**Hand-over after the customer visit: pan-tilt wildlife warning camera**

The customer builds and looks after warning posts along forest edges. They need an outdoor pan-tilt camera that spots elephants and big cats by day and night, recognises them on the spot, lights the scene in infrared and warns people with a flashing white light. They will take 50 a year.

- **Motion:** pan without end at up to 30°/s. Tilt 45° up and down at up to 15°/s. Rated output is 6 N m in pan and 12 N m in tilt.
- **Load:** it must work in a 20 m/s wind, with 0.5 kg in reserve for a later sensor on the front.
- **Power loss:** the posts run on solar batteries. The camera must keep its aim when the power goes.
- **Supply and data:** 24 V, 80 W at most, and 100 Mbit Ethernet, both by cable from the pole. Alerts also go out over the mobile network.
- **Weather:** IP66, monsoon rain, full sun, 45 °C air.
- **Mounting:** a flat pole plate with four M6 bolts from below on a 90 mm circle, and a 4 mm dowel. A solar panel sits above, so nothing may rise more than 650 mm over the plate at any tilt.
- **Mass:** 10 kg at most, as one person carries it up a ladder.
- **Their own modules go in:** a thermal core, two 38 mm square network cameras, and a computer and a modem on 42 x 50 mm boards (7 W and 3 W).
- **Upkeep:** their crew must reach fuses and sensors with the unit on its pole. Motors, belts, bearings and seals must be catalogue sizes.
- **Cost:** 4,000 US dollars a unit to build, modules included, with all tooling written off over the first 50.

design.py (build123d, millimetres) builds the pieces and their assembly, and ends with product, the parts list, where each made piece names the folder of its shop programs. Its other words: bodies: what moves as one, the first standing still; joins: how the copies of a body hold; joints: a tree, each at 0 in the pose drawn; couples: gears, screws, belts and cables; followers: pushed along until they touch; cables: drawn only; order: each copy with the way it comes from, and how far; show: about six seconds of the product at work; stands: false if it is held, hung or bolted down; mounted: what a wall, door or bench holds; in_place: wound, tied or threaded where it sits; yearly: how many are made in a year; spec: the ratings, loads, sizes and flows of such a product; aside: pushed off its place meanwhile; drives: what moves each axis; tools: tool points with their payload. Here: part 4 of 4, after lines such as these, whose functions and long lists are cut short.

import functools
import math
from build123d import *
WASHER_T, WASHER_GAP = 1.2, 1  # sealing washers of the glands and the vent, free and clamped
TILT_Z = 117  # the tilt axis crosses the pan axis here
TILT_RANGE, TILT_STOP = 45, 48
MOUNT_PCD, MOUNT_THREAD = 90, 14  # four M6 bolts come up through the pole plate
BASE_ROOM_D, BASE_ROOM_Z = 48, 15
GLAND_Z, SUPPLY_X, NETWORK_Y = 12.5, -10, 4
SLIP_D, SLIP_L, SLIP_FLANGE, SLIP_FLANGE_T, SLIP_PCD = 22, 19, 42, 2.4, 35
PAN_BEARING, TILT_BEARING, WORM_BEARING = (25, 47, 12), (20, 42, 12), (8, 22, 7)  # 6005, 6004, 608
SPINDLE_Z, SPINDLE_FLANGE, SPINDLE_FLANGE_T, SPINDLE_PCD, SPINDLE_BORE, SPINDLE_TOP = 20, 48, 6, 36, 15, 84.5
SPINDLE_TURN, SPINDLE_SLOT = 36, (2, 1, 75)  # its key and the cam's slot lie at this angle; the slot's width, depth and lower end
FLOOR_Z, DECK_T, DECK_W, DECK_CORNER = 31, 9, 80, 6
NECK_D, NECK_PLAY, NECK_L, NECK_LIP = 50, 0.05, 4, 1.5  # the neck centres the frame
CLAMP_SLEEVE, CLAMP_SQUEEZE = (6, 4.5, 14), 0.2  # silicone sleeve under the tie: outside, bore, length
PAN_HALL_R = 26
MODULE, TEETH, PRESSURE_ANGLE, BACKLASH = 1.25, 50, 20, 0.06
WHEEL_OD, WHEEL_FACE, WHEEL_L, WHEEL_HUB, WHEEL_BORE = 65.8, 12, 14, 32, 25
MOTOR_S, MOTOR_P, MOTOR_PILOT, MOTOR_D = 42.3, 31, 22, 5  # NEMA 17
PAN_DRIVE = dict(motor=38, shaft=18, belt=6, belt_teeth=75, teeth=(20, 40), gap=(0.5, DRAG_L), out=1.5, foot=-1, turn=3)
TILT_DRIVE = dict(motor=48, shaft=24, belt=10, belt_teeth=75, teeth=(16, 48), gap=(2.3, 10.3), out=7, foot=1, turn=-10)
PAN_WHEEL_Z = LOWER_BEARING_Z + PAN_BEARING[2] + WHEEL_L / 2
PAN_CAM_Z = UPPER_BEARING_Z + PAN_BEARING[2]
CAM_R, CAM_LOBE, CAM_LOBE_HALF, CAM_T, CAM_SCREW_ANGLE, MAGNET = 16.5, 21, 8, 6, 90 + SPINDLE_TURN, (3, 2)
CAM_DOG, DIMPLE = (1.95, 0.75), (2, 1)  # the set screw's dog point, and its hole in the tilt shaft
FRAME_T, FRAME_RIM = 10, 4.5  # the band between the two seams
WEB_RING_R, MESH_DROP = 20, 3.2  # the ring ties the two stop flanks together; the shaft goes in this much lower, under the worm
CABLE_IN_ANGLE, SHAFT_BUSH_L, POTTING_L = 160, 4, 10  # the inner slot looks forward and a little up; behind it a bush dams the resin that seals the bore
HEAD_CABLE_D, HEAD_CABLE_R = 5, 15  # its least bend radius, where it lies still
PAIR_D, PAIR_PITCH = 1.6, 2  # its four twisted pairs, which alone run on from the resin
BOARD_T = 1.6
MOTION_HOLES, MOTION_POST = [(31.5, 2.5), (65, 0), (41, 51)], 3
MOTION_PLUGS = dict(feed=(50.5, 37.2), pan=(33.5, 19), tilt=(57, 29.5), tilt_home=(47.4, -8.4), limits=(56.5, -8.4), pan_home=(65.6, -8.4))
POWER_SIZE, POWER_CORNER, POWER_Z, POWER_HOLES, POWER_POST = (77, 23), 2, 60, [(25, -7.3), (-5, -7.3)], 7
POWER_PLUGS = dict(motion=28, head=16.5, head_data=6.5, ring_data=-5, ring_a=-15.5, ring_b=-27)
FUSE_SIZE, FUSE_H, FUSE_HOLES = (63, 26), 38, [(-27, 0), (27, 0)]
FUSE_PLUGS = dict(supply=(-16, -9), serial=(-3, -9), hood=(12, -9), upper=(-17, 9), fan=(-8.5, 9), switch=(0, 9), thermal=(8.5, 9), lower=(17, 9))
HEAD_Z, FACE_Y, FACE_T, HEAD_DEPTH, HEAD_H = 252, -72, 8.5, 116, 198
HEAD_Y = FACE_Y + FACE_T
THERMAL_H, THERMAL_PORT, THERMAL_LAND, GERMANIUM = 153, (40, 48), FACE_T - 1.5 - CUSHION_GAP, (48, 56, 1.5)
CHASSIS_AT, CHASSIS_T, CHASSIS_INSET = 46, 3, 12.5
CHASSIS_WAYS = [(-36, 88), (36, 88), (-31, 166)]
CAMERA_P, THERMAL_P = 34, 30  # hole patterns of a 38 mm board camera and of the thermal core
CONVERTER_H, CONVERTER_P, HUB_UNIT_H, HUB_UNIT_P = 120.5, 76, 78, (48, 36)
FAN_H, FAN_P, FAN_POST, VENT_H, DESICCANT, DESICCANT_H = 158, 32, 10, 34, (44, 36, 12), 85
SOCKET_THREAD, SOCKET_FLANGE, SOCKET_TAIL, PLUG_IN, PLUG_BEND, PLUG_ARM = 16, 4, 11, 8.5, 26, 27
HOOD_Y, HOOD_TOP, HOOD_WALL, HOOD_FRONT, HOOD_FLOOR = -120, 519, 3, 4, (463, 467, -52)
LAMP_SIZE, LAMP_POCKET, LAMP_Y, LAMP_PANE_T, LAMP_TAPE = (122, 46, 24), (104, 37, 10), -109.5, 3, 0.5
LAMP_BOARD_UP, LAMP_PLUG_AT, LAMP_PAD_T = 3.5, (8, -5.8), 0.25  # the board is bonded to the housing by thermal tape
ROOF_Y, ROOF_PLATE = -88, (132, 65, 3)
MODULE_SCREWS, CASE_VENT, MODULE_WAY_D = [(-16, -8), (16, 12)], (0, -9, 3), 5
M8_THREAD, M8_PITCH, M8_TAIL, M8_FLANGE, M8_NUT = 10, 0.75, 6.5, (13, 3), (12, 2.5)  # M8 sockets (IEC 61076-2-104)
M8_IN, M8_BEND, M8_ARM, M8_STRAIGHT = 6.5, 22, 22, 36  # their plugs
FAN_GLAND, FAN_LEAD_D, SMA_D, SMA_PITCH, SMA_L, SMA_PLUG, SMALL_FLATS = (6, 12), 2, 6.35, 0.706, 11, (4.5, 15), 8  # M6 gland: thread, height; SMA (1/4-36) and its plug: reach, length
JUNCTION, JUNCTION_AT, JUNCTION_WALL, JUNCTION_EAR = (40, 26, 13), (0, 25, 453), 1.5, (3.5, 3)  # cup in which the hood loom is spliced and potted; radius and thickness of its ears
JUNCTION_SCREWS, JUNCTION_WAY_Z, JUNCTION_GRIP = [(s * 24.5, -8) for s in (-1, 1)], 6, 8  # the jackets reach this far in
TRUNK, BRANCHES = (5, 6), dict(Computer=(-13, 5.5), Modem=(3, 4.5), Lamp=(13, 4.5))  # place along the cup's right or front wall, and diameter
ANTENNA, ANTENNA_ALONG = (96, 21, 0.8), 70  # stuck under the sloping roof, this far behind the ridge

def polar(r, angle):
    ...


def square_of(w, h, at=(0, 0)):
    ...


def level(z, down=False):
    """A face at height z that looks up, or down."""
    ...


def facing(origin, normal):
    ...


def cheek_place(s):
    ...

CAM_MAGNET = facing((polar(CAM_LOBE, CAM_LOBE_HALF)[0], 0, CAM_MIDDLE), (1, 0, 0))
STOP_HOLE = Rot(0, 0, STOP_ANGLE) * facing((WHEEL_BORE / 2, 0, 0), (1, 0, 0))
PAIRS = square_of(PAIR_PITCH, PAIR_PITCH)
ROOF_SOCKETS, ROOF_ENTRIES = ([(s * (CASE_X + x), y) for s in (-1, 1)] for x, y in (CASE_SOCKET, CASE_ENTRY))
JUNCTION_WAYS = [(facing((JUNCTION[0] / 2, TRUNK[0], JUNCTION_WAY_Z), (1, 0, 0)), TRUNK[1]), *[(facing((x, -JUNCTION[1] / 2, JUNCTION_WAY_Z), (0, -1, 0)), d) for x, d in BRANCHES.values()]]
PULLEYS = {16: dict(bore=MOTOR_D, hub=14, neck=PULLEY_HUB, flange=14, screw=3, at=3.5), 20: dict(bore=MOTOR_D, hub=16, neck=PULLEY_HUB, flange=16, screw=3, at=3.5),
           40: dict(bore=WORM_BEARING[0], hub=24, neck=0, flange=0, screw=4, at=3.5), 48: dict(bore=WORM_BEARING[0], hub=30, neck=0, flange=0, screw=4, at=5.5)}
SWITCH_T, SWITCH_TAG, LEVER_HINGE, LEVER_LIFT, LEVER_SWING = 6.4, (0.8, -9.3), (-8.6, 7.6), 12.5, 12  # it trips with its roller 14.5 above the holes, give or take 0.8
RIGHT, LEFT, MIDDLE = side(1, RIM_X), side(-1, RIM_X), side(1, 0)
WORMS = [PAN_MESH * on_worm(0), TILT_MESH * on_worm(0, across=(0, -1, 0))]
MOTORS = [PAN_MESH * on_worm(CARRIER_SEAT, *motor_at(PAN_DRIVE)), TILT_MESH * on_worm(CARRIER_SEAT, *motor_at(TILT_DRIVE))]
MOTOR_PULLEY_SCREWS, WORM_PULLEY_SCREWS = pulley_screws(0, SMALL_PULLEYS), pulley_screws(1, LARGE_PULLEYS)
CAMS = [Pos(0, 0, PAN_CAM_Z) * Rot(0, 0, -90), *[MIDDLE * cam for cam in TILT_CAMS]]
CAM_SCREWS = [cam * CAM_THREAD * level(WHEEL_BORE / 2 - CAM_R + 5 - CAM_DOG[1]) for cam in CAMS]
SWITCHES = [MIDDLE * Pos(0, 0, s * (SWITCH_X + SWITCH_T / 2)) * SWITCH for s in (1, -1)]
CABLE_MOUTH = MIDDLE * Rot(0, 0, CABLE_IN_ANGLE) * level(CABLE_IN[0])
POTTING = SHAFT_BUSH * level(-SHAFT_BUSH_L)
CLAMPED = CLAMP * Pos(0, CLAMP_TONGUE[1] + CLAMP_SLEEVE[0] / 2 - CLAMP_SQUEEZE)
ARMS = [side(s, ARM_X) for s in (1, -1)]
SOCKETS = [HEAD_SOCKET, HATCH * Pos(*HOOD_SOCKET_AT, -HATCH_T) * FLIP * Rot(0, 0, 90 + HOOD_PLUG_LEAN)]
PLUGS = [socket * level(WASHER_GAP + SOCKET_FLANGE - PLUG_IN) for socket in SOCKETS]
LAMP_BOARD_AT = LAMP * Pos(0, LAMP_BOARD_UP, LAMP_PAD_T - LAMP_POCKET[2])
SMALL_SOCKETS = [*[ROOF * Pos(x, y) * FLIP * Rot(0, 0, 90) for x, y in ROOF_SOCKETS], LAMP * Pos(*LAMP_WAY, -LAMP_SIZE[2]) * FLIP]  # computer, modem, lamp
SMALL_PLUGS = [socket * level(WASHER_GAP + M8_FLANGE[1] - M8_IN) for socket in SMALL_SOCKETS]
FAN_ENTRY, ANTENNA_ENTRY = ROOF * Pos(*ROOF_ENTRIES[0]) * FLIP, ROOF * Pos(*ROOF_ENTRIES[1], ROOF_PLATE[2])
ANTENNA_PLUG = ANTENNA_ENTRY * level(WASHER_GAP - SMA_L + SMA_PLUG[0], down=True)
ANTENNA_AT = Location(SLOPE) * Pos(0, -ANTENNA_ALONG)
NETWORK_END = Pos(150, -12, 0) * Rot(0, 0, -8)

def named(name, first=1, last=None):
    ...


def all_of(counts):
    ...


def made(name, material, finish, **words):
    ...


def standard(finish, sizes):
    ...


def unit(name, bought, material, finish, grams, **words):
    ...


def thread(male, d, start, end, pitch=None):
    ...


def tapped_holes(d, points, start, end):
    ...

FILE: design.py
def motor_pieces(name, drive, torque, amps, grams):
    bought = f"stepper motor NEMA 17, 42 x {drive['motor']}, D shaft 5 x {drive['shaft']}, {torque} N m at {amps} A, 24 V drive"
    return {**unit(f"{name} caps", bought, "die-cast aluminium", "aluminium", 53, threads=tapped_holes(3, square_of(MOTOR_P, MOTOR_P), 0, -4.5)),
            **unit(f"{name} stator", bought, "laminated steel", "black paint", grams), **unit(f"{name} rotor", bought, "stainless steel 303", "ground steel", 4)}


def pulley_pieces(name, drive, grams):
    pieces = {}
    for part, teeth, weight in zip(("motor", "worm"), drive["teeth"], grams):
        size = PULLEYS[teeth]
        bought = f"GT2 timing pulley{'' if size['neck'] else ' without hub'}, tapped for two set screws, {teeth} teeth, {drive['belt']} mm belt, bore {size['bore']}"
        holes = [thread(False, size["screw"], *[(*polar(size[end] / 2, a), size["at"]) for end in ("bore", "hub")]) for a in (0, 90)]
        pieces |= unit(f"{name} {part} pulley", bought, "aluminium 6061", "aluminium", weight, threads=holes)
    return pieces


def connector_pieces(name, poles, amps):
    """IEC 61076-2-101, A-coded."""
    seats = [thread(True, SOCKET_THREAD, (0, 0, 0), (0, 0, -SOCKET_TAIL), 1.5), thread(False, 12, (0, 0, SOCKET_FLANGE), (0, 0, SOCKET_FLANGE - PLUG_IN), 1)]
    return {**unit(f"{name} socket", f"M12 panel socket connector with leads, {poles} poles, {amps} A, IP67", "brass", "nickel", 21, threads=seats),
            **unit(f"{name} plug", f"angled M12 plug connector with a turning collar, moulded on its cable, {poles} poles, {amps} A, IP67", "TPU", "black plastic", 14, threads=[thread(True, 12, (0, 0, 0), (0, 0, PLUG_IN + 0.5), 1)])}


def small_connector_pieces(name, poles, amps, form, grams):
    """IEC 61076-2-104; each has its own number of poles, so that none fits another's socket."""
    seats = [thread(True, M8_THREAD, (0, 0, 0), (0, 0, -M8_TAIL), M8_PITCH), thread(False, 8, (0, 0, M8_FLANGE[1]), (0, 0, M8_FLANGE[1] - M8_IN), 1)]
    return {**unit(f"{name} socket", f"M8 panel socket connector with leads, {poles} poles, {amps} A, IP67", "brass", "nickel", 4.5, threads=seats),
            **unit(f"{name} plug", f"{form} M8 plug connector with a turning collar, moulded on its open-ended cable, {poles} poles, {amps} A, IP67", "TPU", "black plastic", grams,
                   threads=[thread(True, 8, (0, 0, 0), (0, 0, M8_IN + 0.5), 1)])}


def gland_thread(d):
    return [thread(True, d, (0, 0, 0), (0, 0, -8), 1.5)]


def standoff_threads(length):
    return [thread(True, 3, (0, 0, 0), (0, 0, -6)), thread(False, 3, (0, 0, length), (0, 0, length - min(length - 1, 6)))]


def run(body, radius, *corners):
    """Points and directions of a cable along straights that are joined by bends."""
    points = [Vector(c) for c in corners]
    ways = [(b - a).normalized() for a, b in zip(points, points[1:])]
    marks = [(points[0], ways[0])]
    for at, before, after in zip(points[1:], ways, ways[1:]):
        lead = radius * math.tan(math.radians(before.get_angle(after)) / 2)
        marks += [(at - before * lead, before), (at + after * lead, after)]
    marks.append((points[-1], ways[-1]))
    marks = [m for m, later in zip(marks, marks[1:]) if (m[0] - later[0]).length > 1] + marks[-1:]
    return [[body, [round(v, 2) for v in at], [round(v, 3) for v in way]] for at, way in marks]


def cable(d, body, *corners, colour="black"):
    return {"d": d, "finish": f"{colour} rubber", "through": run(body, 3.1 * d, *corners)}


def put(*copies, way=(0, 0, 1), travel=30):
    return {"put": [name for c in copies for name in ([c] if isinstance(c, str) else c)], "from": [round(v, 4) for v in way], "travel": travel}


def sealed(washer, fitting, way):
    return [put(washer, way=way), put(fitting, way=way)]


def swung(copy, *moves):
    return {"put": [copy], "path": [[round(v, 2) for v in move] for move in moves]}


def group(name, *steps):
    return {"group": name, "steps": list(steps)}


def out_of(place, sign=1):
    return tuple(Plane(place).z_dir * sign)


def bearing(name, k):
    return [f"{name} inner-{k}", f"{name} outer-{k}"]


def drag_stack(k, name):
    return [f"Drag disc-{k}", f"{name} drag spring-1", f"Drag shim-{k}", f"Drag clip-{k}"]


def drive_steps(k, name, carrier):
    """Worm, carrier, motor and belt of one axis, built on the bench."""
    out, back = out_of(WORMS[k - 1]), out_of(WORMS[k - 1], -1)
    return [group(f"{name} worm", put(f"Worm-{k}"), put(bearing("Worm bearing", 2 * k - 1), way=back), put(bearing("Worm bearing", 2 * k), way=out, travel=40)),
            group(f"{name} drive", put(carrier), put(f"Worm shim-{k}", way=out, travel=60), put(f"@{name} worm", way=out, travel=60), put(f"{name} motor plate-1", way=out), put(named("Plate screw", 3 * k - 2, 3 * k), way=out),
                  put([f"{name} motor {part}-1" for part in ("caps", "stator", "rotor")], way=back), put(named("Motor screw", 4 * k - 3, 4 * k), way=out), *[put(copy, way=out) for copy in drag_stack(k, name)],
                  put(f"{name} worm pulley-1", way=out), *[put(f"Worm pulley screw-{n}", way=out_of(WORM_PULLEY_SCREWS[n - 1]), travel=8) for n in (2 * k - 1, 2 * k)],
                  put(f"{name} motor pulley-1", way=out), *[put(f"Motor pulley screw-{n}", way=out_of(MOTOR_PULLEY_SCREWS[n - 1]), travel=8) for n in (2 * k - 1, 2 * k)],
                  {"put": [f"{name} belt-1"], "in_place": "wound"})]  # an endless belt, slipped on with the motor slid in


ALUMINIUM, STAINLESS, SILICONE = "aluminium 6061-T6", "stainless steel 303", ("silicone", "dark grey rubber")
FOAM = ("foam", "black rubber")  # closed-cell silicone sponge, and acrylic foam tape at the lamp
POTTING_RESIN = "two-part polyurethane potting resin, 80 Shore A"
GREY, WHITE, BLACK = "#b5b1a8 paint", "#e9e4da paint", "black paint"
RIGHTWARD, LEFTWARD, FORWARD, REARWARD, BELOW = (1, 0, 0), (-1, 0, 0), (0, -1, 0), (0, 1, 0), (0, 0, -1)
POWER_X, POWER_TOP = -DECK_W / 2 - POWER_POST - BOARD_T - 2.4, POWER_Z + POWER_SIZE[1] / 2
MOTION_X, FUSE_Y = -FRAME_T / 2 - MOTION_POST - BOARD_T, HEAD_Y + CHASSIS_AT + CHASSIS_T + POWER_POST + BOARD_T
LOOP = [("body", (-31.5, -49.5, 80), 152), ("body", (-26.5, -62.5, 102), 88), ("head", (-22, -43, 126), 12)]  # the head cable's free loop at level: places and headings
HOOD_TAIL, HEAD_TAIL = ((socket * level(WASHER_GAP - SOCKET_TAIL)).position for socket in reversed(SOCKETS))
CONVERTER_Z, SWITCH_Z = HEAD_Z + CONVERTER_H - 14, HEAD_Z + HUB_UNIT_H


def at_power(plug, top=78):
    """Down into a plug on the power board's upper edge."""
    return (POWER_X, -POWER_PLUGS[plug], top), (POWER_X, -POWER_PLUGS[plug], POWER_TOP - 1)


def at_motion(plug, x):
    y, z = MOTION_PLUGS[plug]
    return (x, -y, TILT_Z + z), (MOTION_X - 6, -y, TILT_Z + z)


def under_motion(plug, z, shift=0):
    """Up into a plug on the motion board's lower edge."""
    y, up = MOTION_PLUGS[plug]
    return (MOTION_X - 2.2, shift - y, z), (MOTION_X - 2.2, shift - y, TILT_Z + up - 2)


def from_fuses(plug, y):
    x, z = FUSE_PLUGS[plug]
    return (-x, FUSE_Y + 6, HEAD_Z + FUSE_H + z), (-x, y, HEAD_Z + FUSE_H + z)


def sensor_leads(plug, way, port, *corners):
    """Supply from the fuse board and Ethernet from the switch, side by side through a grommet of the chassis."""
    x, z = CHASSIS_WAYS[way]
    starts = (from_fuses(plug, 18), [(port[0], y, SWITCH_Z + port[1]) for y in (-2, 13)])
    return [cable(2, "head", *start, *[Vector(p) + (s, 0, s) for p in ((x, start[1][1], HEAD_Z + z), (x, -30, HEAD_Z + z), *corners)], colour=colour)
            for start, s, colour in zip(starts, (-1, 1), ("red", "blue"))]


def along(place, *heights):
    return [(place * level(z)).position for z in heights]


def from_switch(k):
    return [(SWITCHES[k] * Pos(SWITCH_TAG[0], SWITCH_TAG[1] - back)).position for back in (0, 4)]


def onto_module(way, shift):
    """Up through a hole in a roof module's board, and down into its header."""
    (x, y), board = way, HOOD_TOP + ROOF_PLATE[2] + 4.2
    return (x, ROOF_Y + y, board + 9), (x + shift, ROOF_Y + y, board + 9), (x + shift, ROOF_Y + y, board)


def socket_leads(across, *corners):
    """The leads of an M8 socket lie side by side in two bundles: the supply with half of the signals, and the return with the rest."""
    return [cable(2, "head", *[Vector(c) + Vector(across) * shift for c in corners], colour=colour) for shift, colour in ((-1.1, "red"), (1.1, "black"))]


def hood_loom():
    """The trunk runs from the hood plug over the head's right shoulder into the junction, and a branch from there to each M8 plug."""
    (trunk, d), *branches = [(Pos(JUNCTION_AT) * place, d) for place, d in JUNCTION_WAYS]
    boots = [*[plug * facing((M8_ARM, 0, M8_BEND), (1, 0, 0)) for plug in SMALL_PLUGS[:2]], SMALL_PLUGS[2] * level(M8_STRAIGHT)]
    return [cable(d, "head", *along(PLUGS[1] * facing((PLUG_ARM, 0, PLUG_BEND), (1, 0, 0)), 0, 22), (58, 54, 446), *along(trunk, 34, -JUNCTION_GRIP)),
            *[cable(d, "head", *along(boot, 0, 10), *along(way, 12, -JUNCTION_GRIP)) for boot, (way, d) in zip(boots, branches)]]


def head_cable():
    """From the resin in the shaft, up the left arm and under the platform; none of this moves against the head."""
    boot = (PLUGS[0] * Pos(PLUG_ARM, 0, PLUG_BEND)).position
    return {"d": HEAD_CABLE_D, "finish": "black rubber", "through": run("head", HEAD_CABLE_R, *along(POTTING, -POTTING_L / 2), (-57, 0, TILT_Z), (-57, 0, 201.5), (-28, 0, 204.5), (-24.5, 0, boot.Z), boot)}


def head_pair(across, up):
    """A twisted pair of 0.8 mm fine-stranded FEP cores. From the sleeve it hangs in a free loop, 115 long, to the horn; over the tilt range it bends no tighter than R15, 19 cores or 9 pairs thick."""
    supply = across < 0 and up < 0  # one pair carries 24 V; RS-485 and the two Ethernet pairs go side by side into the data plug
    plug, colour, radius = *(("head", "red") if supply else ("head_data", "blue")), 3.1 * PAIR_D
    mouth, y = (CLAMPED * Pos(across, up, CLAMP_SLEEVE[2] / 2)).position, -POWER_PLUGS[plug] + 2 * across * (up > 0)
    turn = Vector(mouth.X, across - 7.5, mouth.Z)
    under = [(-44, turn.Y, turn.Z + 0.5)] * supply
    fixed = run("body", radius, (POWER_X, y, POWER_TOP - 1), (POWER_X, y, 77 + up), *under, turn, mouth)
    loop = [[body, [round(v, 2) for v in Vector(at) + (across, *polar(up, heading - 90))], [0.1, *[round(v, 3) for v in polar(1, heading)]]] for body, at, heading in LOOP]
    held = run("head", radius, *[(place * Pos(r, up, z)).position for place, r, z in ((CABLE_MOUTH, WHEEL_BORE / 2 + 1, across), (CABLE_MOUTH, -across, across), (POTTING, -across, -POTTING_L / 2))])
    return {"d": PAIR_D, "finish": f"{colour} rubber", "through": fixed + loop + held}


product = {
    "name": "Pan-tilt wildlife warning camera",
    "yearly": 50,
    "pieces": {
        **made("Base", ALUMINIUM, GREY), **made("Base lid", "aluminium 5052-H32", GREY), **made("Base gasket", *SILICONE),
        **made("Pan spindle", STAINLESS, "stainless steel", threads=[thread(True, PAN_BEARING[0], (0, 0, PAN_CAM_Z + CAM_T - SPINDLE_Z), (0, 0, SPINDLE_TOP - SPINDLE_Z), 1.5)]),
        **made("Pan housing", ALUMINIUM, "aluminium"), **made("Pan cap", ALUMINIUM, "aluminium"), **made("Lead guide", "PA12", "white plastic"), **made("Index cam", ALUMINIUM, "aluminium"),
        **made("Worm carrier", ALUMINIUM, "aluminium"), **made("Tilt carrier", ALUMINIUM, "aluminium"), **made("Drag disc", "phosphor bronze", "bronze"),
        **made("Pan drag spring", "spring steel", "blackened steel"), **made("Tilt drag spring", "spring steel", "blackened steel"), **made("Switch plate", "stainless steel 304", "stainless steel"),
        **made("Pan motor plate", "stainless steel 304", "stainless steel"), **made("Tilt motor plate", "stainless steel 304", "stainless steel"),
        **made("Left shell", "aluminium A356", GREY), **made("Right shell", "aluminium A356", GREY), **made("Centre frame", ALUMINIUM, GREY), **made("Shell gasket", *SILICONE),
        **made("Side cover", "aluminium 5052-H32", GREY), **made("Cover gasket", *FOAM),
        **made("Motion board", "FR4", "green plastic"), **made("Power board", "FR4", "green plastic"), **made("Fuse board", "FR4", "green plastic"), **made("Lamp board", "FR4", "black plastic"),
        **made("Tilt shaft", STAINLESS, "stainless steel"), **made("Cable horn", "PA12", "white plastic"),
        **made("Side arm", ALUMINIUM, GREY), **made("Hub cap", ALUMINIUM, GREY), **made("Platform", "aluminium 6063-T6", GREY),
        **made("Fork foot", ALUMINIUM, BLACK), **made("Fork cheek", ALUMINIUM, BLACK),
        **made("Head body", "PA12", WHITE), **made("Faceplate", "PA12", WHITE), **made("Rear hatch", "PA12", WHITE), **made("Hood", "PA12", WHITE), **made("Window retainer", "PA12", BLACK),
        **made("Thermal gasket", *FOAM), **made("Upper port gasket", *FOAM), **made("Lower port gasket", *FOAM),
        **made("Sensor chassis", "aluminium 5052-H32", "aluminium"),
        **made("Lamp housing", ALUMINIUM, "black anodised aluminium"), **made("Lamp gasket", *FOAM), **made("Lamp pane", "acrylic", "#0c0a0a plastic"), **made("Lamp bar", "acrylic", "#e4e4e0 glass"),
        **made("Roof plate", "aluminium 5052-H32", "aluminium"), **made("Case gasket", *SILICONE), **made("Computer case", ALUMINIUM, "aluminium"), **made("Modem case", ALUMINIUM, "aluminium"),
        **made("Roof sink", "aluminium 6063-T6", "black anodised aluminium"), **made("Junction cup", "PA12", "white plastic"),
        **standard("stainless steel", {
            "Lid screw": "ISO10642 M3x8", "Slip ring screw": "ISO7045 M3x6", "Spindle screw": "ISO10642 M5x10", "Spindle pin": "ISO2338 3x8", "Cap pin": "ISO2338 4x12", "Cap screw": "ISO7380 M4x14",
            "Guide screw": "ISO7380 M3x8", "Frame screw": "ISO10642 M4x14", "Side screw": "ISO7380 M6x16", "Carrier screw": "ISO4762 M4x12", "Tilt carrier screw": "ISO4762 M4x14",
            "Carrier pin": "ISO2338 4x12", "Plate screw": "ISO7380 M3x8", "Motor screw": "ISO7380 M3x6", "Switch plate screw": "ISO7380 M3x6", "Junction screw": "TAPPING 2.9x9.5",
            "Motor pulley screw": "ISO4026 M3x4", "Worm pulley screw": "ISO4026 M4x4",
            "Home switch screw": "ISO4762 M2x8", "Limit switch screw": "ISO4762 M2x8", "Shell screw": "ISO4762 M4x60", "Motion board screw": "ISO7045 M3x10", "Power board screw": "ISO7045 M3x6", "Fuse board screw": "ISO7045 M3x6",
            "Stop pin": "ISO2338 8x20", "Foot washer": "ISO7089 M5", "Arm set screw": "ISO4026 M5x16", "Hub screw": "ISO10642 M3x16", "Cheek screw": "ISO10642 M4x16", "Retainer screw": "TAPPING 2.9x9.5", "Chassis screw": "ISO7380 M4x8",
            "Thermal core screw": "ISO7380 M3x8", "Camera screw": "ISO4762 M2x8", "Converter screw": "ISO7380 M3x6", "Network switch screw": "ISO7380 M3x8", "Fan screw": "TAPPING 2.9x16",
            "Hood screw": "ISO4762 M3x12", "Lamp foot screw": "ISO7380 M4x12", "Lamp board screw": "ISO7045 M3x6", "Module screw": "ISO10642 M3x6", "Case screw": "ISO10642 M3x10",
            "Sink screw": "ISO7380 M3x12", "Roof screw": "ISO7380 M3x12", "Roof fan screw": "ISO7380 M3x16",
            "Pan bearing inner": "BEARING 6005", "Pan bearing outer": "BEARING 6005", "Tilt bearing inner": "BEARING 6004", "Tilt bearing outer": "BEARING 6004",
            "Worm bearing inner": "BEARING 608", "Worm bearing outer": "BEARING 608", "Home magnet": "MAGNET 3x2"}),
        **standard("blackened stainless steel", {
            "Cover screw": "ISO7380 M3x8", "Arm screw": "ISO7380 M4x12", "Foot screw": "ISO4762 M5x12", "Head screw": "ISO4762 M5x12", "Faceplate screw": "ISO4762 M3x10", "Hatch screw": "ISO7380 M3x8",
            "Lamp screw": "ISO7380 M3x10"}),
        **standard("black rubber", {"Spindle seal": "ORING 44x1.5", "Neck seal": "ORING 47x1.5"}),
        **standard("brass", {"Side insert": "INSERT M5x7", "Front insert": "INSERT M3x4", "Rear insert": "INSERT M3x4", "Chassis insert": "INSERT M4x6"}),
        **motor_pieces("Pan motor", PAN_DRIVE, 0.42, 1.2, 220), **motor_pieces("Tilt motor", TILT_DRIVE, 0.55, 1.5, 313),
        **pulley_pieces("Pan", PAN_DRIVE, (6, 7)), **pulley_pieces("Tilt", TILT_DRIVE, (5, 18)),
        **unit("Worm", "worm shaft, module 1.25, one start, case-hardened to 60 HRC, flanks and journals ground, with flat and circlip groove", "case-hardening steel 16MnCr5", "ground steel", 72),
        **unit("Worm wheel", "throated worm wheel, module 1.25, 50 teeth, CuSn12Ni2, bore 25 H7 with keyway", "phosphor bronze", "bronze", 231),
        **unit("Pan belt", "timing belt GT2, 6 wide, endless, 150 long", "rubber", "black rubber", 1.3), **unit("Tilt belt", "timing belt GT2, 10 wide, endless, 150 long", "rubber", "black rubber", 2.2),
        **unit("Pan seal", "radial shaft seal 30 x 42 x 5, NBR", "rubber NBR", "black rubber", 7), **unit("Tilt seal", "radial shaft seal 20 x 35 x 5, NBR", "rubber NBR", "black rubber", 5),
        **unit("Pan wave washer", "wave washer for a 47 mm bearing, 46.6 x 39.2 x 0.6, 3 high free", "stainless spring steel 301", "stainless steel", 2.4, flexible=True),
        **unit("Drag shim", "shim ring DIN 988 8 x 14 x 0.5", "stainless steel 304", "stainless steel", 0.4),
        **unit("Drag clip", "shaft circlip DIN 471 8 x 0.8, groove 7.6 x 0.9", "spring steel", "blackened steel", 0.2, flexible=True),
        **unit("Wave washer", "wave washer for a 42 mm bearing, 41 x 34 x 0.5, 3 high free", "stainless spring steel 301", "stainless steel", 1.6, flexible=True),
        **unit("Worm shim", "shim ring DIN 988 16 x 22 x 0.3", "stainless steel 304", "stainless steel", 0.4),
        **unit("Head seal", "O-ring 160 x 2, silicone", "silicone", "black rubber", 2),
        **unit("Cam screw", "set screw with dog point ISO 4028 M3 x 5", "stainless steel 304", "stainless steel", 0.2, threads=[thread(True, 3, (0, 0, 0), (0, 0, CAM_DOG[1] - 5))]),
        **unit("Side seal", "bonded sealing washer M6, 6.7 x 11 x 1", "stainless steel 304", "stainless steel", 0.4),
        **unit("Driver pad", "self-adhesive insulating thermal gap pad 25 x 12 x 3.5, 5 W/mK", "silicone", "light grey rubber", 3),
        **unit("Thermal pad", "self-adhesive acrylic thermal gap pad 22 x 20 x 1.5, 3 W/mK", "rubber", "light grey rubber", 1.8),
        **unit("Lamp pad", "double-sided insulating thermal tape 100 x 26 x 0.25, punched, 1.5 W/mK", "silicone", "white rubber", 1.2),
        **unit("Spindle nut", "thin lock nut M25 x 1.5", "stainless steel 304", "stainless steel", 8, threads=[thread(False, PAN_BEARING[0], (0, 0, 0), (0, 0, 3.5), 1.5)]),
        **unit("Wheel key", "parallel key DIN 6885 A 5 x 5 x 12", "steel C45", "steel", 2), **unit("Arm key", "parallel key DIN 6885 A 4 x 4 x 10, A4", "stainless steel 316", "stainless steel", 1),
        **unit("Dowel sleeve", "hollow dowel 6 x 4.5 x 20", "stainless steel 304", "stainless steel", 2),
        **unit("Board spacer", "solder-on spacer 6 x 3.2 x 3, tinned", "brass", "nickel", 0.5),
        **unit("Short standoff", "hexagon standoff M3 x 7, male and female", "brass", "brass", 1.6, threads=standoff_threads(POWER_POST)),
        **unit("Supply gland", "cable gland M16 x 1.5, IP68", "PA6", "black plastic", 7, threads=gland_thread(16)),
        **unit("Network gland", "cable gland M12 x 1.5, IP68", "PA6", "black plastic", 4, threads=gland_thread(12)),
        **connector_pieces("Head", 8, 2), **connector_pieces("Hood", 12, 1.5),
        **unit("Socket seal", "gland sealing washer M16, 20 x 16 x 1.2", "rubber EPDM", "black rubber", 0.2),
        **unit("Socket nut", "gland lock nut M16 x 1.5", "brass", "nickel", 3, threads=[thread(False, SOCKET_THREAD, (0, 0, 0), (0, 0, 3), 1.5)]),
        **small_connector_pieces("Computer", 12, 1, "angled", 5), **small_connector_pieces("Modem", 5, 3, "angled", 5), **small_connector_pieces("Lamp", 4, 3, "straight", 4),
        **unit("Small socket seal", "sealing washer M10, 13 x 10 x 1.2", "rubber EPDM", "black rubber", 0.1),
        **unit("Small socket nut", "panel nut M10 x 0.75", "brass", "nickel", 1, threads=[thread(False, M8_THREAD, (0, 0, 0), (0, 0, M8_NUT[1]), M8_PITCH)]),
        **unit("Fan gland", "miniature cable gland M6 x 1, for cable of 1.5 to 2.5, IP68", "brass", "nickel", 4, threads=[thread(True, FAN_GLAND[0], (0, 0, 0), (0, 0, -M8_TAIL))]),
        **unit("Fan gland seal", "gland sealing washer M6, 9 x 6 x 1.2", "rubber EPDM", "black rubber", 0.05),
        **unit("Fan gland nut", "gland lock nut M6 x 1", "brass", "nickel", 0.6, threads=[thread(False, FAN_GLAND[0], (0, 0, 0), (0, 0, M8_NUT[1]))]),
        **unit("Antenna socket", "SMA bulkhead socket connector, sealed, IP67, with a coaxial lead and U.FL plug", "brass", "brass", 3, threads=[thread(True, SMA_D, (0, 0, 0), (0, 0, -SMA_L), SMA_PITCH)]),
        **unit("Antenna seal", "sealing washer for SMA, 9 x 6.35 x 1.2", "silicone", "black rubber", 0.05),
        **unit("Antenna nut", "panel nut 1/4-36", "brass", "brass", 0.4, threads=[thread(False, SMA_D, (0, 0, 0), (0, 0, 2), SMA_PITCH)]),
        **unit("Antenna plug", "SMA plug connector with a turning collar, IP67, crimped on the antenna's lead", "brass", "brass", 2.5, threads=[thread(False, SMA_D, (0, 0, 0), (0, 0, SMA_PLUG[0]), SMA_PITCH)]),
        **unit("Shaft potting", POTTING_RESIN, "TPU", "black plastic", 1), **unit("Junction resin", POTTING_RESIN, "TPU", "black plastic", 9),
        **unit("Vent", "membrane vent plug M12 x 1.5, IP67", "PA6", "light grey plastic", 2, threads=gland_thread(12)),
        **unit("Supply seal", "gland sealing washer M16, 20 x 16 x 1.2", "rubber EPDM", "black rubber", 0.2),
        **unit("Gland seal", "gland sealing washer M12, 16 x 12 x 1.2", "rubber EPDM", "black rubber", 0.1),
        **unit("Gland nut", "gland lock nut M12 x 1.5", "brass", "nickel", 2, threads=[thread(False, 12, (0, 0, 0), (0, 0, 2.8), 1.5)]),
        **unit("Grommet", "push-in grommet, 12 mm hole, 8 mm bore, 3 mm panel", "rubber EPDM", "black rubber", 1),
        **unit("Rotor bush", "slit rubber bush with flange, 12 x 7.8 x 6.5", "rubber EPDM", "black rubber", 0.6), **unit("Shaft bush", "four-hole rubber gland insert 10.5 x 4, holes 1.6", "silicone", "black rubber", 0.4),
        **unit("Cable tie", "cable tie 2.5 x 100", "PA6", "black plastic", 0.3, flexible=True),
        **unit("Cable sleeve", "silicone cable sleeve 6 x 4.5 x 14", "silicone", "black rubber", 0.2),
        **unit("Network socket", "RJ45 cable socket with boot", "PC", "#e6dcc8 plastic", 8), **unit("Network boot", "RJ45 cable socket with boot", "PVC", "#8f95c8 plastic", 2),
        **unit("Slip ring", "capsule slip ring 22 mm with flange, 12 ways 2 A, 100 Mbit Ethernet", "PC", "black plastic", 22),
        **unit("Slip ring rotor", "capsule slip ring 22 mm with flange, 12 ways 2 A, 100 Mbit Ethernet", "PC", "black plastic", 6),
        **unit("Home switch", "Hall switch in a flanged case, 5 V, open collector", "PA6", "black plastic", 1),
        **unit("Limit switch", "snap-action microswitch 20 x 10 with sprung roller lever, 5 A", "PBT", "black plastic", 1.8),
        **unit("Limit lever", "snap-action microswitch 20 x 10 with sprung roller lever, 5 A", "stainless spring steel 301", "stainless steel", 0.3),
        **unit("Germanium window", "germanium window 48 x 56 x 1.5, coated for 8 to 14 um", "germanium", "#6b5a1e glass", 21),
        **unit("Upper glass", "glass window 34 x 2, anti-reflection coated", "glass", "#141418 glass", 4.5), **unit("Lower glass", "glass window 26 x 2, anti-reflection coated", "glass", "#141418 glass", 2.7),
        **unit("Thermal core", "thermal camera module 384 x 288 with 19 mm lens, Ethernet, 12 V 2.5 W", "aluminium", "black paint", 110, threads=tapped_holes(3, square_of(THERMAL_P, THERMAL_P), 0, 6)),
        **unit("Camera", "38 mm network board camera with M12 lens, 12 V 2 W", "FR4", "black plastic", 36, threads=tapped_holes(2, square_of(CAMERA_P, CAMERA_P), 0, 7)),
        **unit("Converter", "potted DC-DC converter 24 V to 12 V, 5 A, 60 V in at most, with terminals", "aluminium", "aluminium", 95),
        **unit("Network switch", "embedded 8-port Ethernet switch board, 12 V 1 W", "FR4", "green plastic", 20, threads=tapped_holes(3, square_of(*HUB_UNIT_P), 0, 6)),
        **unit("Fan", "fan 40 x 40 x 10, 12 V 1 W", "PBT", "black plastic", 14), **unit("Desiccant", "silica gel sachet 15 g", "fabric", "white fabric", 15),
        **unit("Roof fan", "fan 40 x 40 x 10, 12 V 1.2 W, IP68", "PBT", "black plastic", 17), **unit("Case vent", "self-adhesive membrane vent on a polyester carrier, 10 across, IP67", "PET", "white plastic", 0.05),
        **unit("Antenna", "self-adhesive LTE antenna 96 x 21, 698 to 2690 MHz, with coaxial lead", "FR4", "black plastic", 4),
        **unit("Computer", "edge AI computer module with carrier, Ethernet, USB, RS-485 and outputs, 12 V 7 W", "FR4", "green plastic", 32, threads=tapped_holes(3, MODULE_SCREWS, 0, 4.5)),
        **unit("Modem", "LTE router module with U.FL antenna socket, 12 V 3 W", "FR4", "green plastic", 28, threads=tapped_holes(3, MODULE_SCREWS, 0, 4.5)),
        **unit("Port plug", "USB dust plug with flange and pull tab", "silicone", "black rubber", 0.7),
    },
    "bodies": {
        "base": [*all_of({"Base": 1, "Base gasket": 1, "Base lid": 1, "Lid screw": 4, "Supply seal": 1, "Supply gland": 1, "Network gland": 1, "Network socket": 1, "Network boot": 1, "Slip ring": 1, "Slip ring screw": 3,
                          "Pan spindle": 1, "Spindle pin": 1, "Spindle seal": 1, "Spindle screw": 3, "Spindle nut": 1, "Pan bearing inner": 2}),
                 "Gland seal-1", "Worm wheel-1", "Wheel key-1", "Index cam-1", "Home magnet-1", "Cam screw-1"],
        "body": [*all_of({"Pan housing": 1, "Neck seal": 1, "Pan seal": 1, "Pan wave washer": 1, "Pan bearing outer": 2, "Pan cap": 1, "Cap pin": 2, "Cap screw": 4,
                          "Lead guide": 1, "Guide screw": 2, "Rotor bush": 1, "Slip ring rotor": 1, "Cable sleeve": 1, "Cable tie": 1, "Frame screw": 2, "Side seal": 2, "Side screw": 2,
                          "Worm bearing outer": 4, "Worm shim": 2, "Worm carrier": 1, "Carrier screw": 3, "Tilt carrier": 1, "Tilt carrier screw": 3, "Carrier pin": 2, "Plate screw": 6, "Motor screw": 8,
                          "Home switch": 2, "Home switch screw": 4, "Limit switch": 2, "Limit switch screw": 4, "Switch plate": 2, "Switch plate screw": 4,
                          "Centre frame": 1, "Dowel sleeve": 2, "Shell gasket": 2, "Right shell": 1, "Left shell": 1, "Shell screw": 6, "Cover gasket": 1, "Side cover": 1, "Cover screw": 4,
                          "Board spacer": 3, "Driver pad": 1, "Motion board": 1, "Motion board screw": 3, "Power board": 1, "Power board screw": 2, "Tilt bearing outer": 2, "Wave washer": 1, "Tilt seal": 2}),
                 "Vent-2", "Gland seal-3", *named("Short standoff", 1, 2), *[f"{axis} {part}-1" for axis in ("Pan", "Tilt") for part in ("motor plate", "motor caps", "motor stator", "belt")]],
        **{f"{axis.lower()} worm": [f"Worm-{k}", *named("Worm bearing inner", 2 * k - 1, 2 * k), f"{axis} worm pulley-1", *named("Worm pulley screw", 2 * k - 1, 2 * k), *drag_stack(k, axis)]
           for k, axis in ((1, "Pan"), (2, "Tilt"))},
        **{f"{axis.lower()} rotor": [f"{axis} motor rotor-1", f"{axis} motor pulley-1", *named("Motor pulley screw", 2 * k - 1, 2 * k)] for k, axis in ((1, "Pan"), (2, "Tilt"))},
        "down limit": ["Limit lever-1"], "up limit": ["Limit lever-2"],

        "head": [*all_of({"Tilt shaft": 1, "Stop pin": 1, "Cable horn": 1, "Shaft bush": 1, "Shaft potting": 1, "Tilt bearing inner": 2,
                          "Arm key": 2, "Side arm": 2, "Arm set screw": 2, "Hub cap": 2, "Hub screw": 4, "Platform": 1, "Arm screw": 4, "Fork foot": 1, "Foot washer": 4, "Foot screw": 4, "Fork cheek": 2, "Cheek screw": 6,
                          "Head body": 1, "Side insert": 8, "Head screw": 8, "Front insert": 10, "Rear insert": 10, "Chassis insert": 4, "Grommet": 3, "Head seal": 2,
                          "Head socket": 1, "Head plug": 1, "Hood socket": 1, "Hood plug": 1, "Socket seal": 2, "Socket nut": 2,
                          "Faceplate": 1, "Faceplate screw": 10, "Thermal gasket": 1, "Germanium window": 1, "Upper port gasket": 1, "Lower port gasket": 1, "Upper glass": 1, "Lower glass": 1,
                          "Window retainer": 1, "Retainer screw": 6, "Sensor chassis": 1, "Chassis screw": 4, "Thermal core": 1, "Thermal core screw": 4, "Camera": 2, "Camera screw": 8,
                          "Converter": 1, "Converter screw": 2, "Network switch": 1, "Network switch screw": 4, "Fuse board": 1, "Fuse board screw": 2,
                          "Rear hatch": 1, "Hatch screw": 10, "Fan": 1, "Fan screw": 4, "Desiccant": 1, "Vent": 1, "Gland nut": 1,
                          "Hood": 1, "Hood screw": 4, "Antenna": 1, "Lamp housing": 1, "Lamp foot screw": 2, "Lamp board": 1, "Lamp board screw": 2, "Lamp pad": 1, "Lamp gasket": 1, "Lamp pane": 1, "Lamp bar": 1, "Lamp screw": 4,
                          "Roof plate": 1, "Roof screw": 2, "Computer": 1, "Modem": 1, "Module screw": 4, "Thermal pad": 2, "Case gasket": 2, "Computer case": 1, "Modem case": 1, "Port plug": 2, "Case screw": 8,
                          "Case vent": 2, "Roof sink": 1, "Sink screw": 2, "Roof fan": 1, "Roof fan screw": 4, "Fan gland": 1, "Fan gland seal": 1, "Fan gland nut": 1,
                          "Antenna socket": 1, "Antenna seal": 1, "Antenna nut": 1, "Antenna plug": 1, "Junction cup": 1, "Junction resin": 1, "Junction screw": 2, "Small socket seal": 3, "Small socket nut": 2}),
                 *[f"{name} {part}-1" for name in BRANCHES for part in ("socket", "plug")],
                 "Worm wheel-2", "Wheel key-2", *named("Index cam", 2, 3), "Home magnet-2", *named("Cam screw", 2, 3), "Gland seal-2", *named("Short standoff", 3, 4)],
    },
    # Screws in metal and the spindle nut go in with threadlocker, which also seals the through threads of the spindle screws and the heads of the frame and module screws;
    # worms and wheels run in grease, and the cases and the heat sink stand on thermal paste. None of these is listed
    "joins": [
        *[[copy, seat, "press"] for seat, copies in {
            "Base-1": ["Spindle pin-1"], "Pan housing-1": ["Pan seal-1", *named("Cap pin", 1, 2)], "Pan cap-1": ["Pan bearing outer-2"], "Lead guide-1": ["Rotor bush-1"],
            "Worm-1": named("Worm bearing inner", 1, 2), "Worm-2": named("Worm bearing inner", 3, 4), "Centre frame-1": all_of({"Dowel sleeve": 2, "Carrier pin": 2}),
            "Right shell-1": ["Tilt seal-1"], "Left shell-1": ["Tilt seal-2"], "Tilt shaft-1": ["Stop pin-1", "Shaft bush-1", *named("Tilt bearing inner", 1, 2)],
            "Head body-1": all_of({"Side insert": 8, "Front insert": 10, "Rear insert": 10, "Chassis insert": 4}),  # knurled and melted in
            "Computer case-1": ["Port plug-1"], "Modem case-1": ["Port plug-2"]}.items() for copy in copies],
        *[[copy, face, "glue"] for face, copies in {
            "Index cam-1": ["Home magnet-1"], "Index cam-2": ["Home magnet-2"], "Motion board-1": ["Driver pad-1"], "Computer-1": ["Thermal pad-1"], "Modem-1": ["Thermal pad-2"],
            "Roof plate-1": named("Case vent", 1, 2), "Hood-1": ["Antenna-1"], "Lamp housing-1": ["Lamp gasket-1", "Lamp pad-1"], "Lamp board-1": ["Lamp pad-1"],
            "Slip ring rotor-1": ["Rotor bush-1"], "Tilt shaft-1": ["Shaft potting-1"], "Junction cup-1": ["Junction resin-1"],
            "Lamp pane-1": ["Lamp bar-1", "Lamp gasket-1"]}.items() for copy in copies],  # the pane is too limp to squeeze a gasket between its screws
        *[[copy, "Motion board-1", "solder"] for copy in named("Board spacer", 1, 3)],
        *[[copy, "Sensor chassis-1", "snap"] for copy in named("Grommet", 1, 3)], ["Cable horn-1", "Tilt shaft-1", "snap"], *[[f"Drag clip-{k}", f"Worm-{k}", "snap"] for k in (1, 2)],
        ["Cable tie-1", "Lead guide-1", "tie"], ["Cable tie-1", "Cable sleeve-1", "tie"], ["Desiccant-1", "Rear hatch-1", "rests"],
    ],
    "joints": [
        {"name": "pan", "type": "hinge", "on": "base", "moves": "body", "at": [0, 0, PAN_WHEEL_Z], "axis": [0, 0, 1]},
        {"name": "tilt", "type": "hinge", "on": "body", "moves": "head", "at": [0, 0, TILT_Z], "axis": [1, 0, 0], "range": [-TILT_RANGE, TILT_RANGE]},
        *[{"name": f"{axis} {part}", "type": "hinge", "on": "body", "moves": f"{axis} {part}", "at": list(place.position), "axis": [round(v) for v in out_of(place)]}
          for k, axis in enumerate(("pan", "tilt")) for part, place in (("worm", WORMS[k]), ("rotor", MOTORS[k]))],
        *[{"name": name, "type": "hinge", "on": "body", "moves": name, "at": list((place * Pos(*LEVER_HINGE)).position), "axis": [round(v) for v in out_of(place, -1)], "range": [0, LEVER_SWING]}
          for name, place in zip(("down limit", "up limit"), SWITCHES)],
    ],
    "couples": [
        {"follows": "pan worm", "drive": "pan", "ratio": TEETH, "between": ["Worm-1", "Worm wheel-1"]},
        {"follows": "tilt worm", "drive": "tilt", "ratio": TEETH, "between": ["Worm-2", "Worm wheel-2"]},
        *[{"follows": f"{axis.lower()} rotor", "drive": f"{axis.lower()} worm", "between": [f"{axis} motor pulley-1", f"{axis} worm pulley-1"], "belt": f"{axis} belt-1"} for axis in ("Pan", "Tilt")],
    ],
    "followers": [{"joint": "down limit", "between": ["Limit lever-1", "Index cam-2"], "toward": -1}, {"joint": "up limit", "between": ["Limit lever-2", "Index cam-3"], "toward": -1}],
    # Pan 100 : 1, tilt 150 : 1; belt and worm pass 33 % running and 28 % at a crawl. At the rated torque, and with the drag discs, pan asks 0.22 N m of its motor, at 500 rpm, and tilt 0.29 N m, at 375 rpm
    "drives": [{"joint": "pan", "by": ["Pan motor stator-1", "Pan motor rotor-1"], "rated": 6, "peak": 10, "speed": 30},
               {"joint": "tilt", "by": ["Tilt motor stator-1", "Tilt motor rotor-1"], "rated": 12, "peak": 18, "speed": 15}],
    "tools": [{"on": "Faceplate-1", "at": [0, FACE_Y, HEAD_Z + THERMAL_H], "payload_kg": 0.5}],  # the head itself is the payload; this is a reserve on top of it
    # Rails
    #   24 V (29 V on charge), 3.5 A at most: solar battery with its isolator and fuse at the pole, supply cable, slip ring (four ways a pole), power board (5 A fuse, two-way surge clamp, a polarity diode in each branch).
    #   24 V, 1.5 A, fused at 2 A: power board, feed cable with RS-485, motion board.
    #   5 V, 0.1 A: step-down converter on the motion board, for its controller, the line driver and both home switches.
    #   24 V, 1.1 A (1.7 A with the lamp), fused at 2 A: power board, head cable through the tilt shaft and the left arm, head socket, converter.
    #   12 V, 1.9 A (3 A with the lamp): converter, fuse board. Its three 1.5 A fuses feed the head (thermal core, both cameras, network switch, fan),
    #   and through the hood socket the roof (computer with its fan, modem) and the lamp.
    # Loads and inputs
    #   Pan motor, 1.2 A a phase, and tilt motor, 1.5 A a phase: one DRV8461 each on the motion board, by a four-core cable; a stall is reported, and the axis homes again.
    #   Pan and tilt home switches and both tilt limit switches: inputs of the motion board, by a cable each.
    #   RS-485: the computer is the master; hood loom, fuse board, head cable, power board, feed cable, motion board.
    #   Ethernet: network cable, slip ring (four ways), power board, head cable, network switch; thermal core, cameras and computer hang on that.
    #   Modem: USB from the computer through the junction; its coaxial lead goes by an SMA socket to the antenna under the hood's plastic roof.
    #   Lamp: two switched channels on the lamp board, worked by the computer through the junction. The roof fan hangs on the computer; its lead passes a gland.
    # Hood loom: four open-ended cord sets, spliced in the junction
    #   Trunk, 12 poles: 1 ROOF 12 V, 2 and 3 GND, 4 LAMP 12 V, 5 and 6 RS-485, 7 to 10 Ethernet, 11 and 12 screen.
    #   Computer, 12 poles: 1 ROOF 12 V, 2 GND, 3 NIGHT, 4 WARN, 5 and 6 RS-485, 7 to 10 Ethernet, 11 and 12 USB.
    #   Modem, 5 poles: 1 ROOF 12 V, 2 GND, 3 and 4 USB from the computer's 11 and 12, 5 screen.
    #   Lamp, 4 poles: 1 LAMP 12 V, 2 GND from the trunk's 3, 3 NIGHT and 4 WARN from the computer's 3 and 4.
    # The leads of the M8 sockets, the roof fan and the head cable are threaded with bare crimps, and get their plug housings afterwards.
    # The slip ring's rotor leads end in three four-way plugs, which pass the bare lead guide one by one before the ring follows with its bush. Its stator leads meet
    # the outside cables in in-line plugs under the base lid; these plugs aren't drawn, and each bundle is drawn as one cable
    "cables": [
        cable(8, "base", (SUPPLY_X, -30, GLAND_Z), (SUPPLY_X, -78, GLAND_Z), (46, -100, 5), (100, -134, 22), (66, -182, 4), (6, -238, 4), (90, -238, 4), (140, -242, 12)),
        cable(5, "base", (30, NETWORK_Y, GLAND_Z), (84, NETWORK_Y, GLAND_Z), (120, -16, 3), (104, -104, 3), (140, -110, 3), (150, -54, 3), (122, -6, 8), (90, -24, 9), (116, -52, 9),
              (115, -94, 9), (156, -90, 9), (134, -50, 14), (97, -28, 15), (112, -3, 12), (NETWORK_END * Pos(-13, 0, 7)).position),
        cable(2, "base", (SUPPLY_X, -31, GLAND_Z - 1), (SUPPLY_X, -24, GLAND_Z - 1.5), (SUPPLY_X + 3, -15, 5.5), (-2, -2, 5.5), (-2, -2, BASE_ROOM_Z - SLIP_FLANGE_T), colour="red"),
        cable(2, "base", (31, NETWORK_Y, GLAND_Z - 1), (26, NETWORK_Y, GLAND_Z - 1.5), (16, NETWORK_Y - 1, 5.5), (2, 2, 5.5), (2, 2, BASE_ROOM_Z - SLIP_FLANGE_T), colour="blue"),
        *[cable(2.2, "body", (x, y, 39), (x, y, 92), (-22, across, 91), (-38, over, 78), *at_power(plug), colour=colour)
          for plug, (x, y), across, over, colour in zip(("ring_data", "ring_a", "ring_b"), ((0, -2.2), (0, 0), (0, 2.2)), (1, 6, 11), (5, 13, 20), ("blue", "red", "red"))],
        cable(3, "body", *reversed(at_power("motion", 81)), (-40, -42, 90), *at_motion("feed", -40), colour="red"),
        cable(2.5, "body", (10, 42, 119), (10, 42, 124), (10, 54, 148), (-12, 54, 148), (-12, 40, 138), (-12, -15, 138), (-12, -28, 136)),
        cable(2.5, "body", (-38, -22, 164), (-38, -36, 164), (-33, -39, 143), *at_motion("tilt", -31)),
        cable(1.6, "body", (0, -PAN_HALL_R - 3.5, 78), (0, -36, 78), (0, -50, 74), *under_motion("pan_home", 86), colour="grey"),
        cable(1.6, "body", (7, -25.9, 125.4), (7, -28.5, 121.7), (14, -47.4, 116), (14, -47.4, 81.5), *under_motion("tilt_home", 81.5), colour="grey"),
        cable(1.6, "body", *from_switch(0), (10.2, -57.7, 88), *under_motion("limits", 88, -1.2), colour="grey"),
        cable(1.6, "body", *from_switch(1), (-16, -48, 93), *under_motion("limits", 94, 1.2), colour="grey"),
        *[head_pair(*pair) for pair in PAIRS], head_cable(),
        cable(2, "head", HEAD_TAIL + (3, 0, 0), (20, 0, 270), (29, 8, 285), (29, 8, 345), (26, 5, CONVERTER_Z), colour="red"),
        cable(2, "head", HEAD_TAIL + (0, 3, 0), (17, 3, 270), (22, 18, 285), (19, 16, SWITCH_Z - 8), (19, -2, SWITCH_Z - 8), colour="blue"),
        cable(2, "head", *from_fuses("serial", 9), (6, 9, 270), HEAD_TAIL + (-3, 0, 8), HEAD_TAIL + (-3, 0, 0), colour="grey"),
        cable(2.5, "head", *from_fuses("supply", 26), (13, 26, 345), (13, 5, 347), (13, 5, CONVERTER_Z), colour="red"),
        cable(3, "head", *from_fuses("hood", 32), (30, 30, 345), HOOD_TAIL + (2, -14, 0), HOOD_TAIL + (2, 0, 0), colour="red"),
        cable(2, "head", (4, -2, SWITCH_Z + 16), (4, 18, SWITCH_Z + 16), HOOD_TAIL + (-2, -20, 2), HOOD_TAIL + (-2, 0, 2), colour="blue"),
        cable(2, "head", *from_fuses("switch", 9), (0, 9, SWITCH_Z - 16), (0, -2, SWITCH_Z - 16), colour="red"),
        cable(2, "head", *from_fuses("fan", 20), (4, 22, 330), (-10, 22, 365), (-10, 37, 380), (-10, 37, HEAD_Z + FAN_H - 20), colour="red"),
        *sensor_leads("upper", 1, (19, 6), (22, -25.5, 349), (10, -25.5, 349)), *sensor_leads("thermal", 2, (-19, 6), (-20, -30, 418)),
        *sensor_leads("lower", 0, (-19, -6), (-27, -30, 322), (-27, -25.5, 294), (-10, -25.5, 294)),
        *hood_loom(),
        *[lead for socket, way, shift in zip(SMALL_SOCKETS, ROOF_SOCKETS, (19, -19)) for lead in socket_leads(REARWARD, *along(socket, WASHER_GAP - M8_TAIL), *onto_module(way, shift))],
        *socket_leads((0, 0, 1), *along(SMALL_SOCKETS[2], WASHER_GAP - M8_TAIL, 2.5 - LAMP_SIZE[2]), (LAMP_BOARD_AT * Pos(LAMP_PLUG_AT[0] + 5, LAMP_PLUG_AT[1], 4.2)).position),
        cable(FAN_LEAD_D, "head", (-20, -55, 478), (-29, -55, 478), *along(FAN_ENTRY, 26), *onto_module(ROOF_ENTRIES[0], -14), colour="red"),
        cable(1.4, "head", (ANTENNA_AT * Pos(27, 0, ANTENNA[2] + 0.7)).position, (ANTENNA_AT * Pos(26, 40, 3)).position, *along(ANTENNA_PLUG, SMA_PLUG[1] + 9, SMA_PLUG[1]), colour="grey"),
        cable(1.4, "head", *along(ANTENNA_ENTRY, WASHER_GAP + 4), *onto_module(ROOF_ENTRIES[1], 14), colour="grey"),
    ],
    "order": [
        put("Pan housing-1"), put("Neck seal-1", way=BELOW), put("Pan seal-1", travel=40), put("Pan wave washer-1", travel=40), put(bearing("Pan bearing", 1), travel=40), put("Pan spindle-1", way=BELOW, travel=70),
        swung("Wheel key-1", (*polar(6, SPINDLE_TURN), 0), (0, 0, 45)), put("Worm wheel-1", travel=45), put(named("Cap pin", 1, 2)),
        group("pan cap", put("Pan cap-1"), put(bearing("Pan bearing", 2), way=BELOW)), put("@pan cap"), put(named("Cap screw", 1, 4)),
        group("pan index", put("Index cam-1"), put("Home magnet-1", way=FORWARD), put("Cam screw-1", way=out_of(CAM_SCREWS[0]))), put("@pan index"), put("Spindle nut-1"),
        put("Home switch-1"), put(named("Home switch screw", 1, 2)),
        put("Lead guide-1", travel=60), put(named("Guide screw", 1, 2)),
        *drive_steps(1, "Pan", "Worm carrier-1"), put("@Pan drive", way=REARWARD, travel=40), put(named("Carrier screw", 1, 3), travel=90),
        put(named("Short standoff", 1, 2), way=LEFTWARD), put("Power board-1", way=LEFTWARD), put(named("Power board screw", 1, 2), way=LEFTWARD),
        group("frame", put("Centre frame-1"), put(named("Dowel sleeve", 1, 2), named("Carrier pin", 1, 2), way=RIGHTWARD), put("Home switch-2", way=RIGHTWARD), put(named("Home switch screw", 3, 4), way=RIGHTWARD),
              *[put(pieces, way=out) for k, out in ((1, RIGHTWARD), (2, LEFTWARD))
                for pieces in (f"Switch plate-{k}", named("Switch plate screw", 2 * k - 1, 2 * k), [f"Limit switch-{k}", f"Limit lever-{k}"], named("Limit switch screw", 2 * k - 1, 2 * k))]),
        swung("@frame", (0, 0, -NECK_L - 0.2), (80, 0, 0)), put(named("Frame screw", 1, 2), way=BELOW),
        group("base", put("Base-1"), put("Spindle pin-1"), put("Spindle seal-1")), put("@base", way=BELOW), put(named("Spindle screw", 1, 3), way=BELOW),
        group("slip ring", put("Slip ring-1", "Slip ring rotor-1"), put("Rotor bush-1")), put("@slip ring", way=BELOW, travel=45), put(named("Slip ring screw", 1, 3), way=BELOW),
        *sealed("Supply seal-1", "Supply gland-1", FORWARD), *sealed("Gland seal-1", "Network gland-1", RIGHTWARD),
        put("Network socket-1", "Network boot-1"), put("Base gasket-1", way=BELOW), put("Base lid-1", way=BELOW), put(named("Lid screw", 1, 4), way=BELOW),
        *drive_steps(2, "Tilt", "Tilt carrier-1"), put("@Tilt drive", way=RIGHTWARD, travel=70), put(named("Tilt carrier screw", 1, 3), way=RIGHTWARD, travel=40),
        group("tilt index", put("Index cam-2"), put("Home magnet-2", way=out_of(CAMS[1] * CAM_MAGNET))),
        group("tilt shaft", put("Tilt shaft-1"), put("Wheel key-2", way=BELOW), put("Worm wheel-2", way=RIGHTWARD, travel=55), put("@tilt index", way=LEFTWARD, travel=85),
              put("Cam screw-2", way=out_of(CAM_SCREWS[1])), put("Stop pin-1", way=out_of(MIDDLE * STOP_HOLE)), put(bearing("Tilt bearing", 1), way=RIGHTWARD, travel=45)),
        {**swung("@tilt shaft", (0, 0, -MESH_DROP), (110, 0, 0)), "aside": {"Limit lever-1": [0, -2.8, -0.8]}},  # the lever is held in while the cam passes
        put("Index cam-3", way=LEFTWARD, travel=70), put("Cam screw-3", way=out_of(CAM_SCREWS[2]), travel=8),
        put("Cable horn-1", way=tuple(Plane(CABLE_MOUTH).x_dir), travel=25), put(bearing("Tilt bearing", 2), way=LEFTWARD, travel=45),
        group("motion", put("Motion board-1"), put(named("Board spacer", 1, 3), "Driver pad-1", way=RIGHTWARD)), put("@motion", way=LEFTWARD, travel=60), put(named("Motion board screw", 1, 3), way=LEFTWARD),
        put("Shaft bush-1", way=LEFTWARD, travel=40), put("Cable sleeve-1", way=FORWARD, travel=15), {"put": ["Cable tie-1"], "in_place": "tied"},  # the head cable is first threaded through the left half
        put("Shell gasket-1", way=RIGHTWARD, travel=70), put("Shell gasket-2", way=LEFTWARD, travel=70),
        group("right half", put("Right shell-1"), put("Tilt seal-1", way=LEFTWARD, travel=50), *sealed("Gland seal-3", "Vent-2", RIGHTWARD)), put("@right half", way=RIGHTWARD, travel=70),
        group("left half", put("Left shell-1"), put("Tilt seal-2", way=RIGHTWARD, travel=50), put("Wave washer-1", way=RIGHTWARD, travel=50)), put("@left half", way=LEFTWARD, travel=70),
        put(named("Shell screw", 1, 6), way=RIGHTWARD, travel=70), *sealed(named("Side seal", 1, 2), named("Side screw", 1, 2), RIGHTWARD), {"put": ["Shaft potting-1"], "in_place": "poured"},
        put("Cover gasket-1", way=LEFTWARD), put("Side cover-1", way=LEFTWARD), put(named("Cover screw", 1, 4), way=LEFTWARD), swung("Arm key-1", (0, 0, -4), (30, 0, 0)), swung("Arm key-2", (0, 0, -4), (-30, 0, 0)),
        *[step for k, out, across in ((1, RIGHTWARD, FORWARD), (2, LEFTWARD, REARWARD)) for step in (
            group(f"arm {k}", put(f"Side arm-{k}"), put(f"Hub cap-{k}", way=out), put(named("Hub screw", 2 * k - 1, 2 * k), way=out_of(ARMS[k - 1], -1))),
            put(f"@arm {k}", way=out), put(f"Arm set screw-{k}", way=across))],
        put("Platform-1", travel=60), put(named("Arm screw", 1, 2), way=RIGHTWARD), put(named("Arm screw", 3, 4), way=LEFTWARD),
        group("fork", put("Fork foot-1"), put(named("Fork cheek", 1, 2)), put(named("Cheek screw", 1, 6), way=BELOW)), put("@fork"), put(named("Foot washer", 1, 4), travel=20), put(named("Foot screw", 1, 4), travel=20),
        group("sensors", put("Sensor chassis-1"), put(named("Grommet", 1, 3), way=FORWARD), put(named("Camera", 1, 2), way=FORWARD), put(named("Camera screw", 1, 8), way=REARWARD),
              put("Thermal core-1", way=FORWARD), put(named("Thermal core screw", 1, 4), way=REARWARD),
              put("Network switch-1", way=REARWARD), put(named("Network switch screw", 1, 4), way=FORWARD), put("Converter-1", way=REARWARD), put(named("Converter screw", 1, 2), way=REARWARD),
              put(named("Short standoff", 3, 4), way=REARWARD), put("Fuse board-1", way=REARWARD), put(named("Fuse board screw", 1, 2), way=REARWARD)),
        group("face", put("Faceplate-1"), put("Head seal-1", way=REARWARD), put("Thermal gasket-1", "Upper port gasket-1", "Lower port gasket-1", way=REARWARD), put("Germanium window-1", "Upper glass-1", "Lower glass-1", way=REARWARD),
              put("Window retainer-1", way=REARWARD), put(named("Retainer screw", 1, 6), way=REARWARD)),
        group("hatch", put("Rear hatch-1"), put("Head seal-2", way=FORWARD), put("Desiccant-1", travel=45), put("Fan-1", way=FORWARD), put(named("Fan screw", 1, 4), way=FORWARD),
              *sealed("Gland seal-2", "Vent-1", REARWARD), put("Gland nut-1", way=FORWARD), *sealed("Socket seal-2", "Hood socket-1", REARWARD), put("Socket nut-2", way=FORWARD)),
        group("head", put("Head body-1"), put(named("Side insert", 1, 4), way=out_of(cheek_place(-1))), put(named("Side insert", 5, 8), way=out_of(cheek_place(1))),
              put(named("Front insert", 1, 10), way=FORWARD), put(named("Rear insert", 1, 10), way=REARWARD), put(named("Chassis insert", 1, 4), way=REARWARD, travel=90),
              put("@sensors", way=REARWARD, travel=130), put(named("Chassis screw", 1, 4), way=REARWARD, travel=90),
              *sealed("Socket seal-1", "Head socket-1", BELOW), swung("Socket nut-1", (0, 0, 9), (0, 70, 0)),
              put("@face", way=FORWARD), put(named("Faceplate screw", 1, 10), way=FORWARD), put("@hatch", way=REARWARD), put(named("Hatch screw", 1, 10), way=REARWARD)),
        put("@head", travel=170), put(named("Head screw", 1, 4), way=out_of(cheek_place(-1))), put(named("Head screw", 5, 8), way=out_of(cheek_place(1))), swung("Head plug-1", (0, 0, -22), (0, -70, 0)),
        group("lamp", put("Lamp housing-1"), *sealed("Small socket seal-3", "Lamp socket-1", REARWARD), put("Lamp pad-1", way=FORWARD), put("Lamp board-1", way=FORWARD), put(named("Lamp board screw", 1, 2), way=FORWARD),
              put("Lamp gasket-1", way=FORWARD), put("Lamp pane-1", way=FORWARD), put("Lamp bar-1", way=FORWARD), put(named("Lamp screw", 1, 4), way=FORWARD)),
        group("roof", put("Roof plate-1"), *sealed(named("Small socket seal", 1, 2), ["Computer socket-1", "Modem socket-1"], BELOW), put(named("Small socket nut", 1, 2)),
              *sealed("Fan gland seal-1", "Fan gland-1", BELOW), put("Fan gland nut-1"), put("Antenna seal-1"), put("Antenna socket-1"), put("Antenna nut-1", way=BELOW),
              put(named("Case vent", 1, 2)), put("Computer-1", "Modem-1"), put(named("Module screw", 1, 4), way=BELOW), put(named("Thermal pad", 1, 2)),
              put(named("Case gasket", 1, 2)), put("Computer case-1", "Modem case-1"), put(named("Case screw", 1, 8), way=BELOW), put(named("Port plug", 1, 2), way=FORWARD),
              put("Roof sink-1", way=BELOW), put(named("Sink screw", 1, 2), way=BELOW, travel=60), put("Roof fan-1", way=REARWARD), put(named("Roof fan screw", 1, 4), way=REARWARD)),
        group("junction", put("Junction cup-1"), {"put": ["Junction resin-1"], "in_place": "poured"}),
        group("hood", put("Hood-1"), put("Antenna-1", way=out_of(ANTENNA_AT), travel=140), swung("@roof", (0, -12.5, 0), (0, 0, 60)), put(named("Roof screw", 1, 2), way=BELOW, travel=20),
              put("@lamp", way=FORWARD, travel=50), put(named("Lamp foot screw", 1, 2), way=BELOW, travel=15),
              *[swung(plug, (0, 0, -10), (0, 40, -10), (0, 0, -150)) for plug in ("Antenna plug-1", "Computer plug-1", "Modem plug-1")], swung("Lamp plug-1", (0, 45, 0), (0, 0, -150)),
              put("@junction", way=BELOW, travel=120), put(named("Junction screw", 1, 2), way=BELOW, travel=120)),
        put("@hood", way=REARWARD, travel=210), put(named("Hood screw", 1, 2), way=out_of(cheek_place(-1))), put(named("Hood screw", 3, 4), way=out_of(cheek_place(1))), put("Hood plug-1", way=REARWARD, travel=45),
    ],
    "show": [{"move": {"pan": -60}, "seconds": 1.5}, {"move": {"pan": 50, "tilt": 25}, "seconds": 2.5}, {"light": True, "seconds": 0.8},
             {"move": {"pan": 10, "tilt": -25}, "seconds": 2}, {"move": {"pan": 0, "tilt": 0}, "seconds": 1.2}],
    "stands": False,
    "mounted": ["Base-1"],
    "spec": {"grams": 7000, "volts": 24, "watts": 80, "ip": 66, "mates": [["Base-1", f"PCD {MOUNT_PCD}"]],
             "loads": [{"joint": "pan", "newton_metres": 6}, {"joint": "tilt", "newton_metres": 12}]},
}
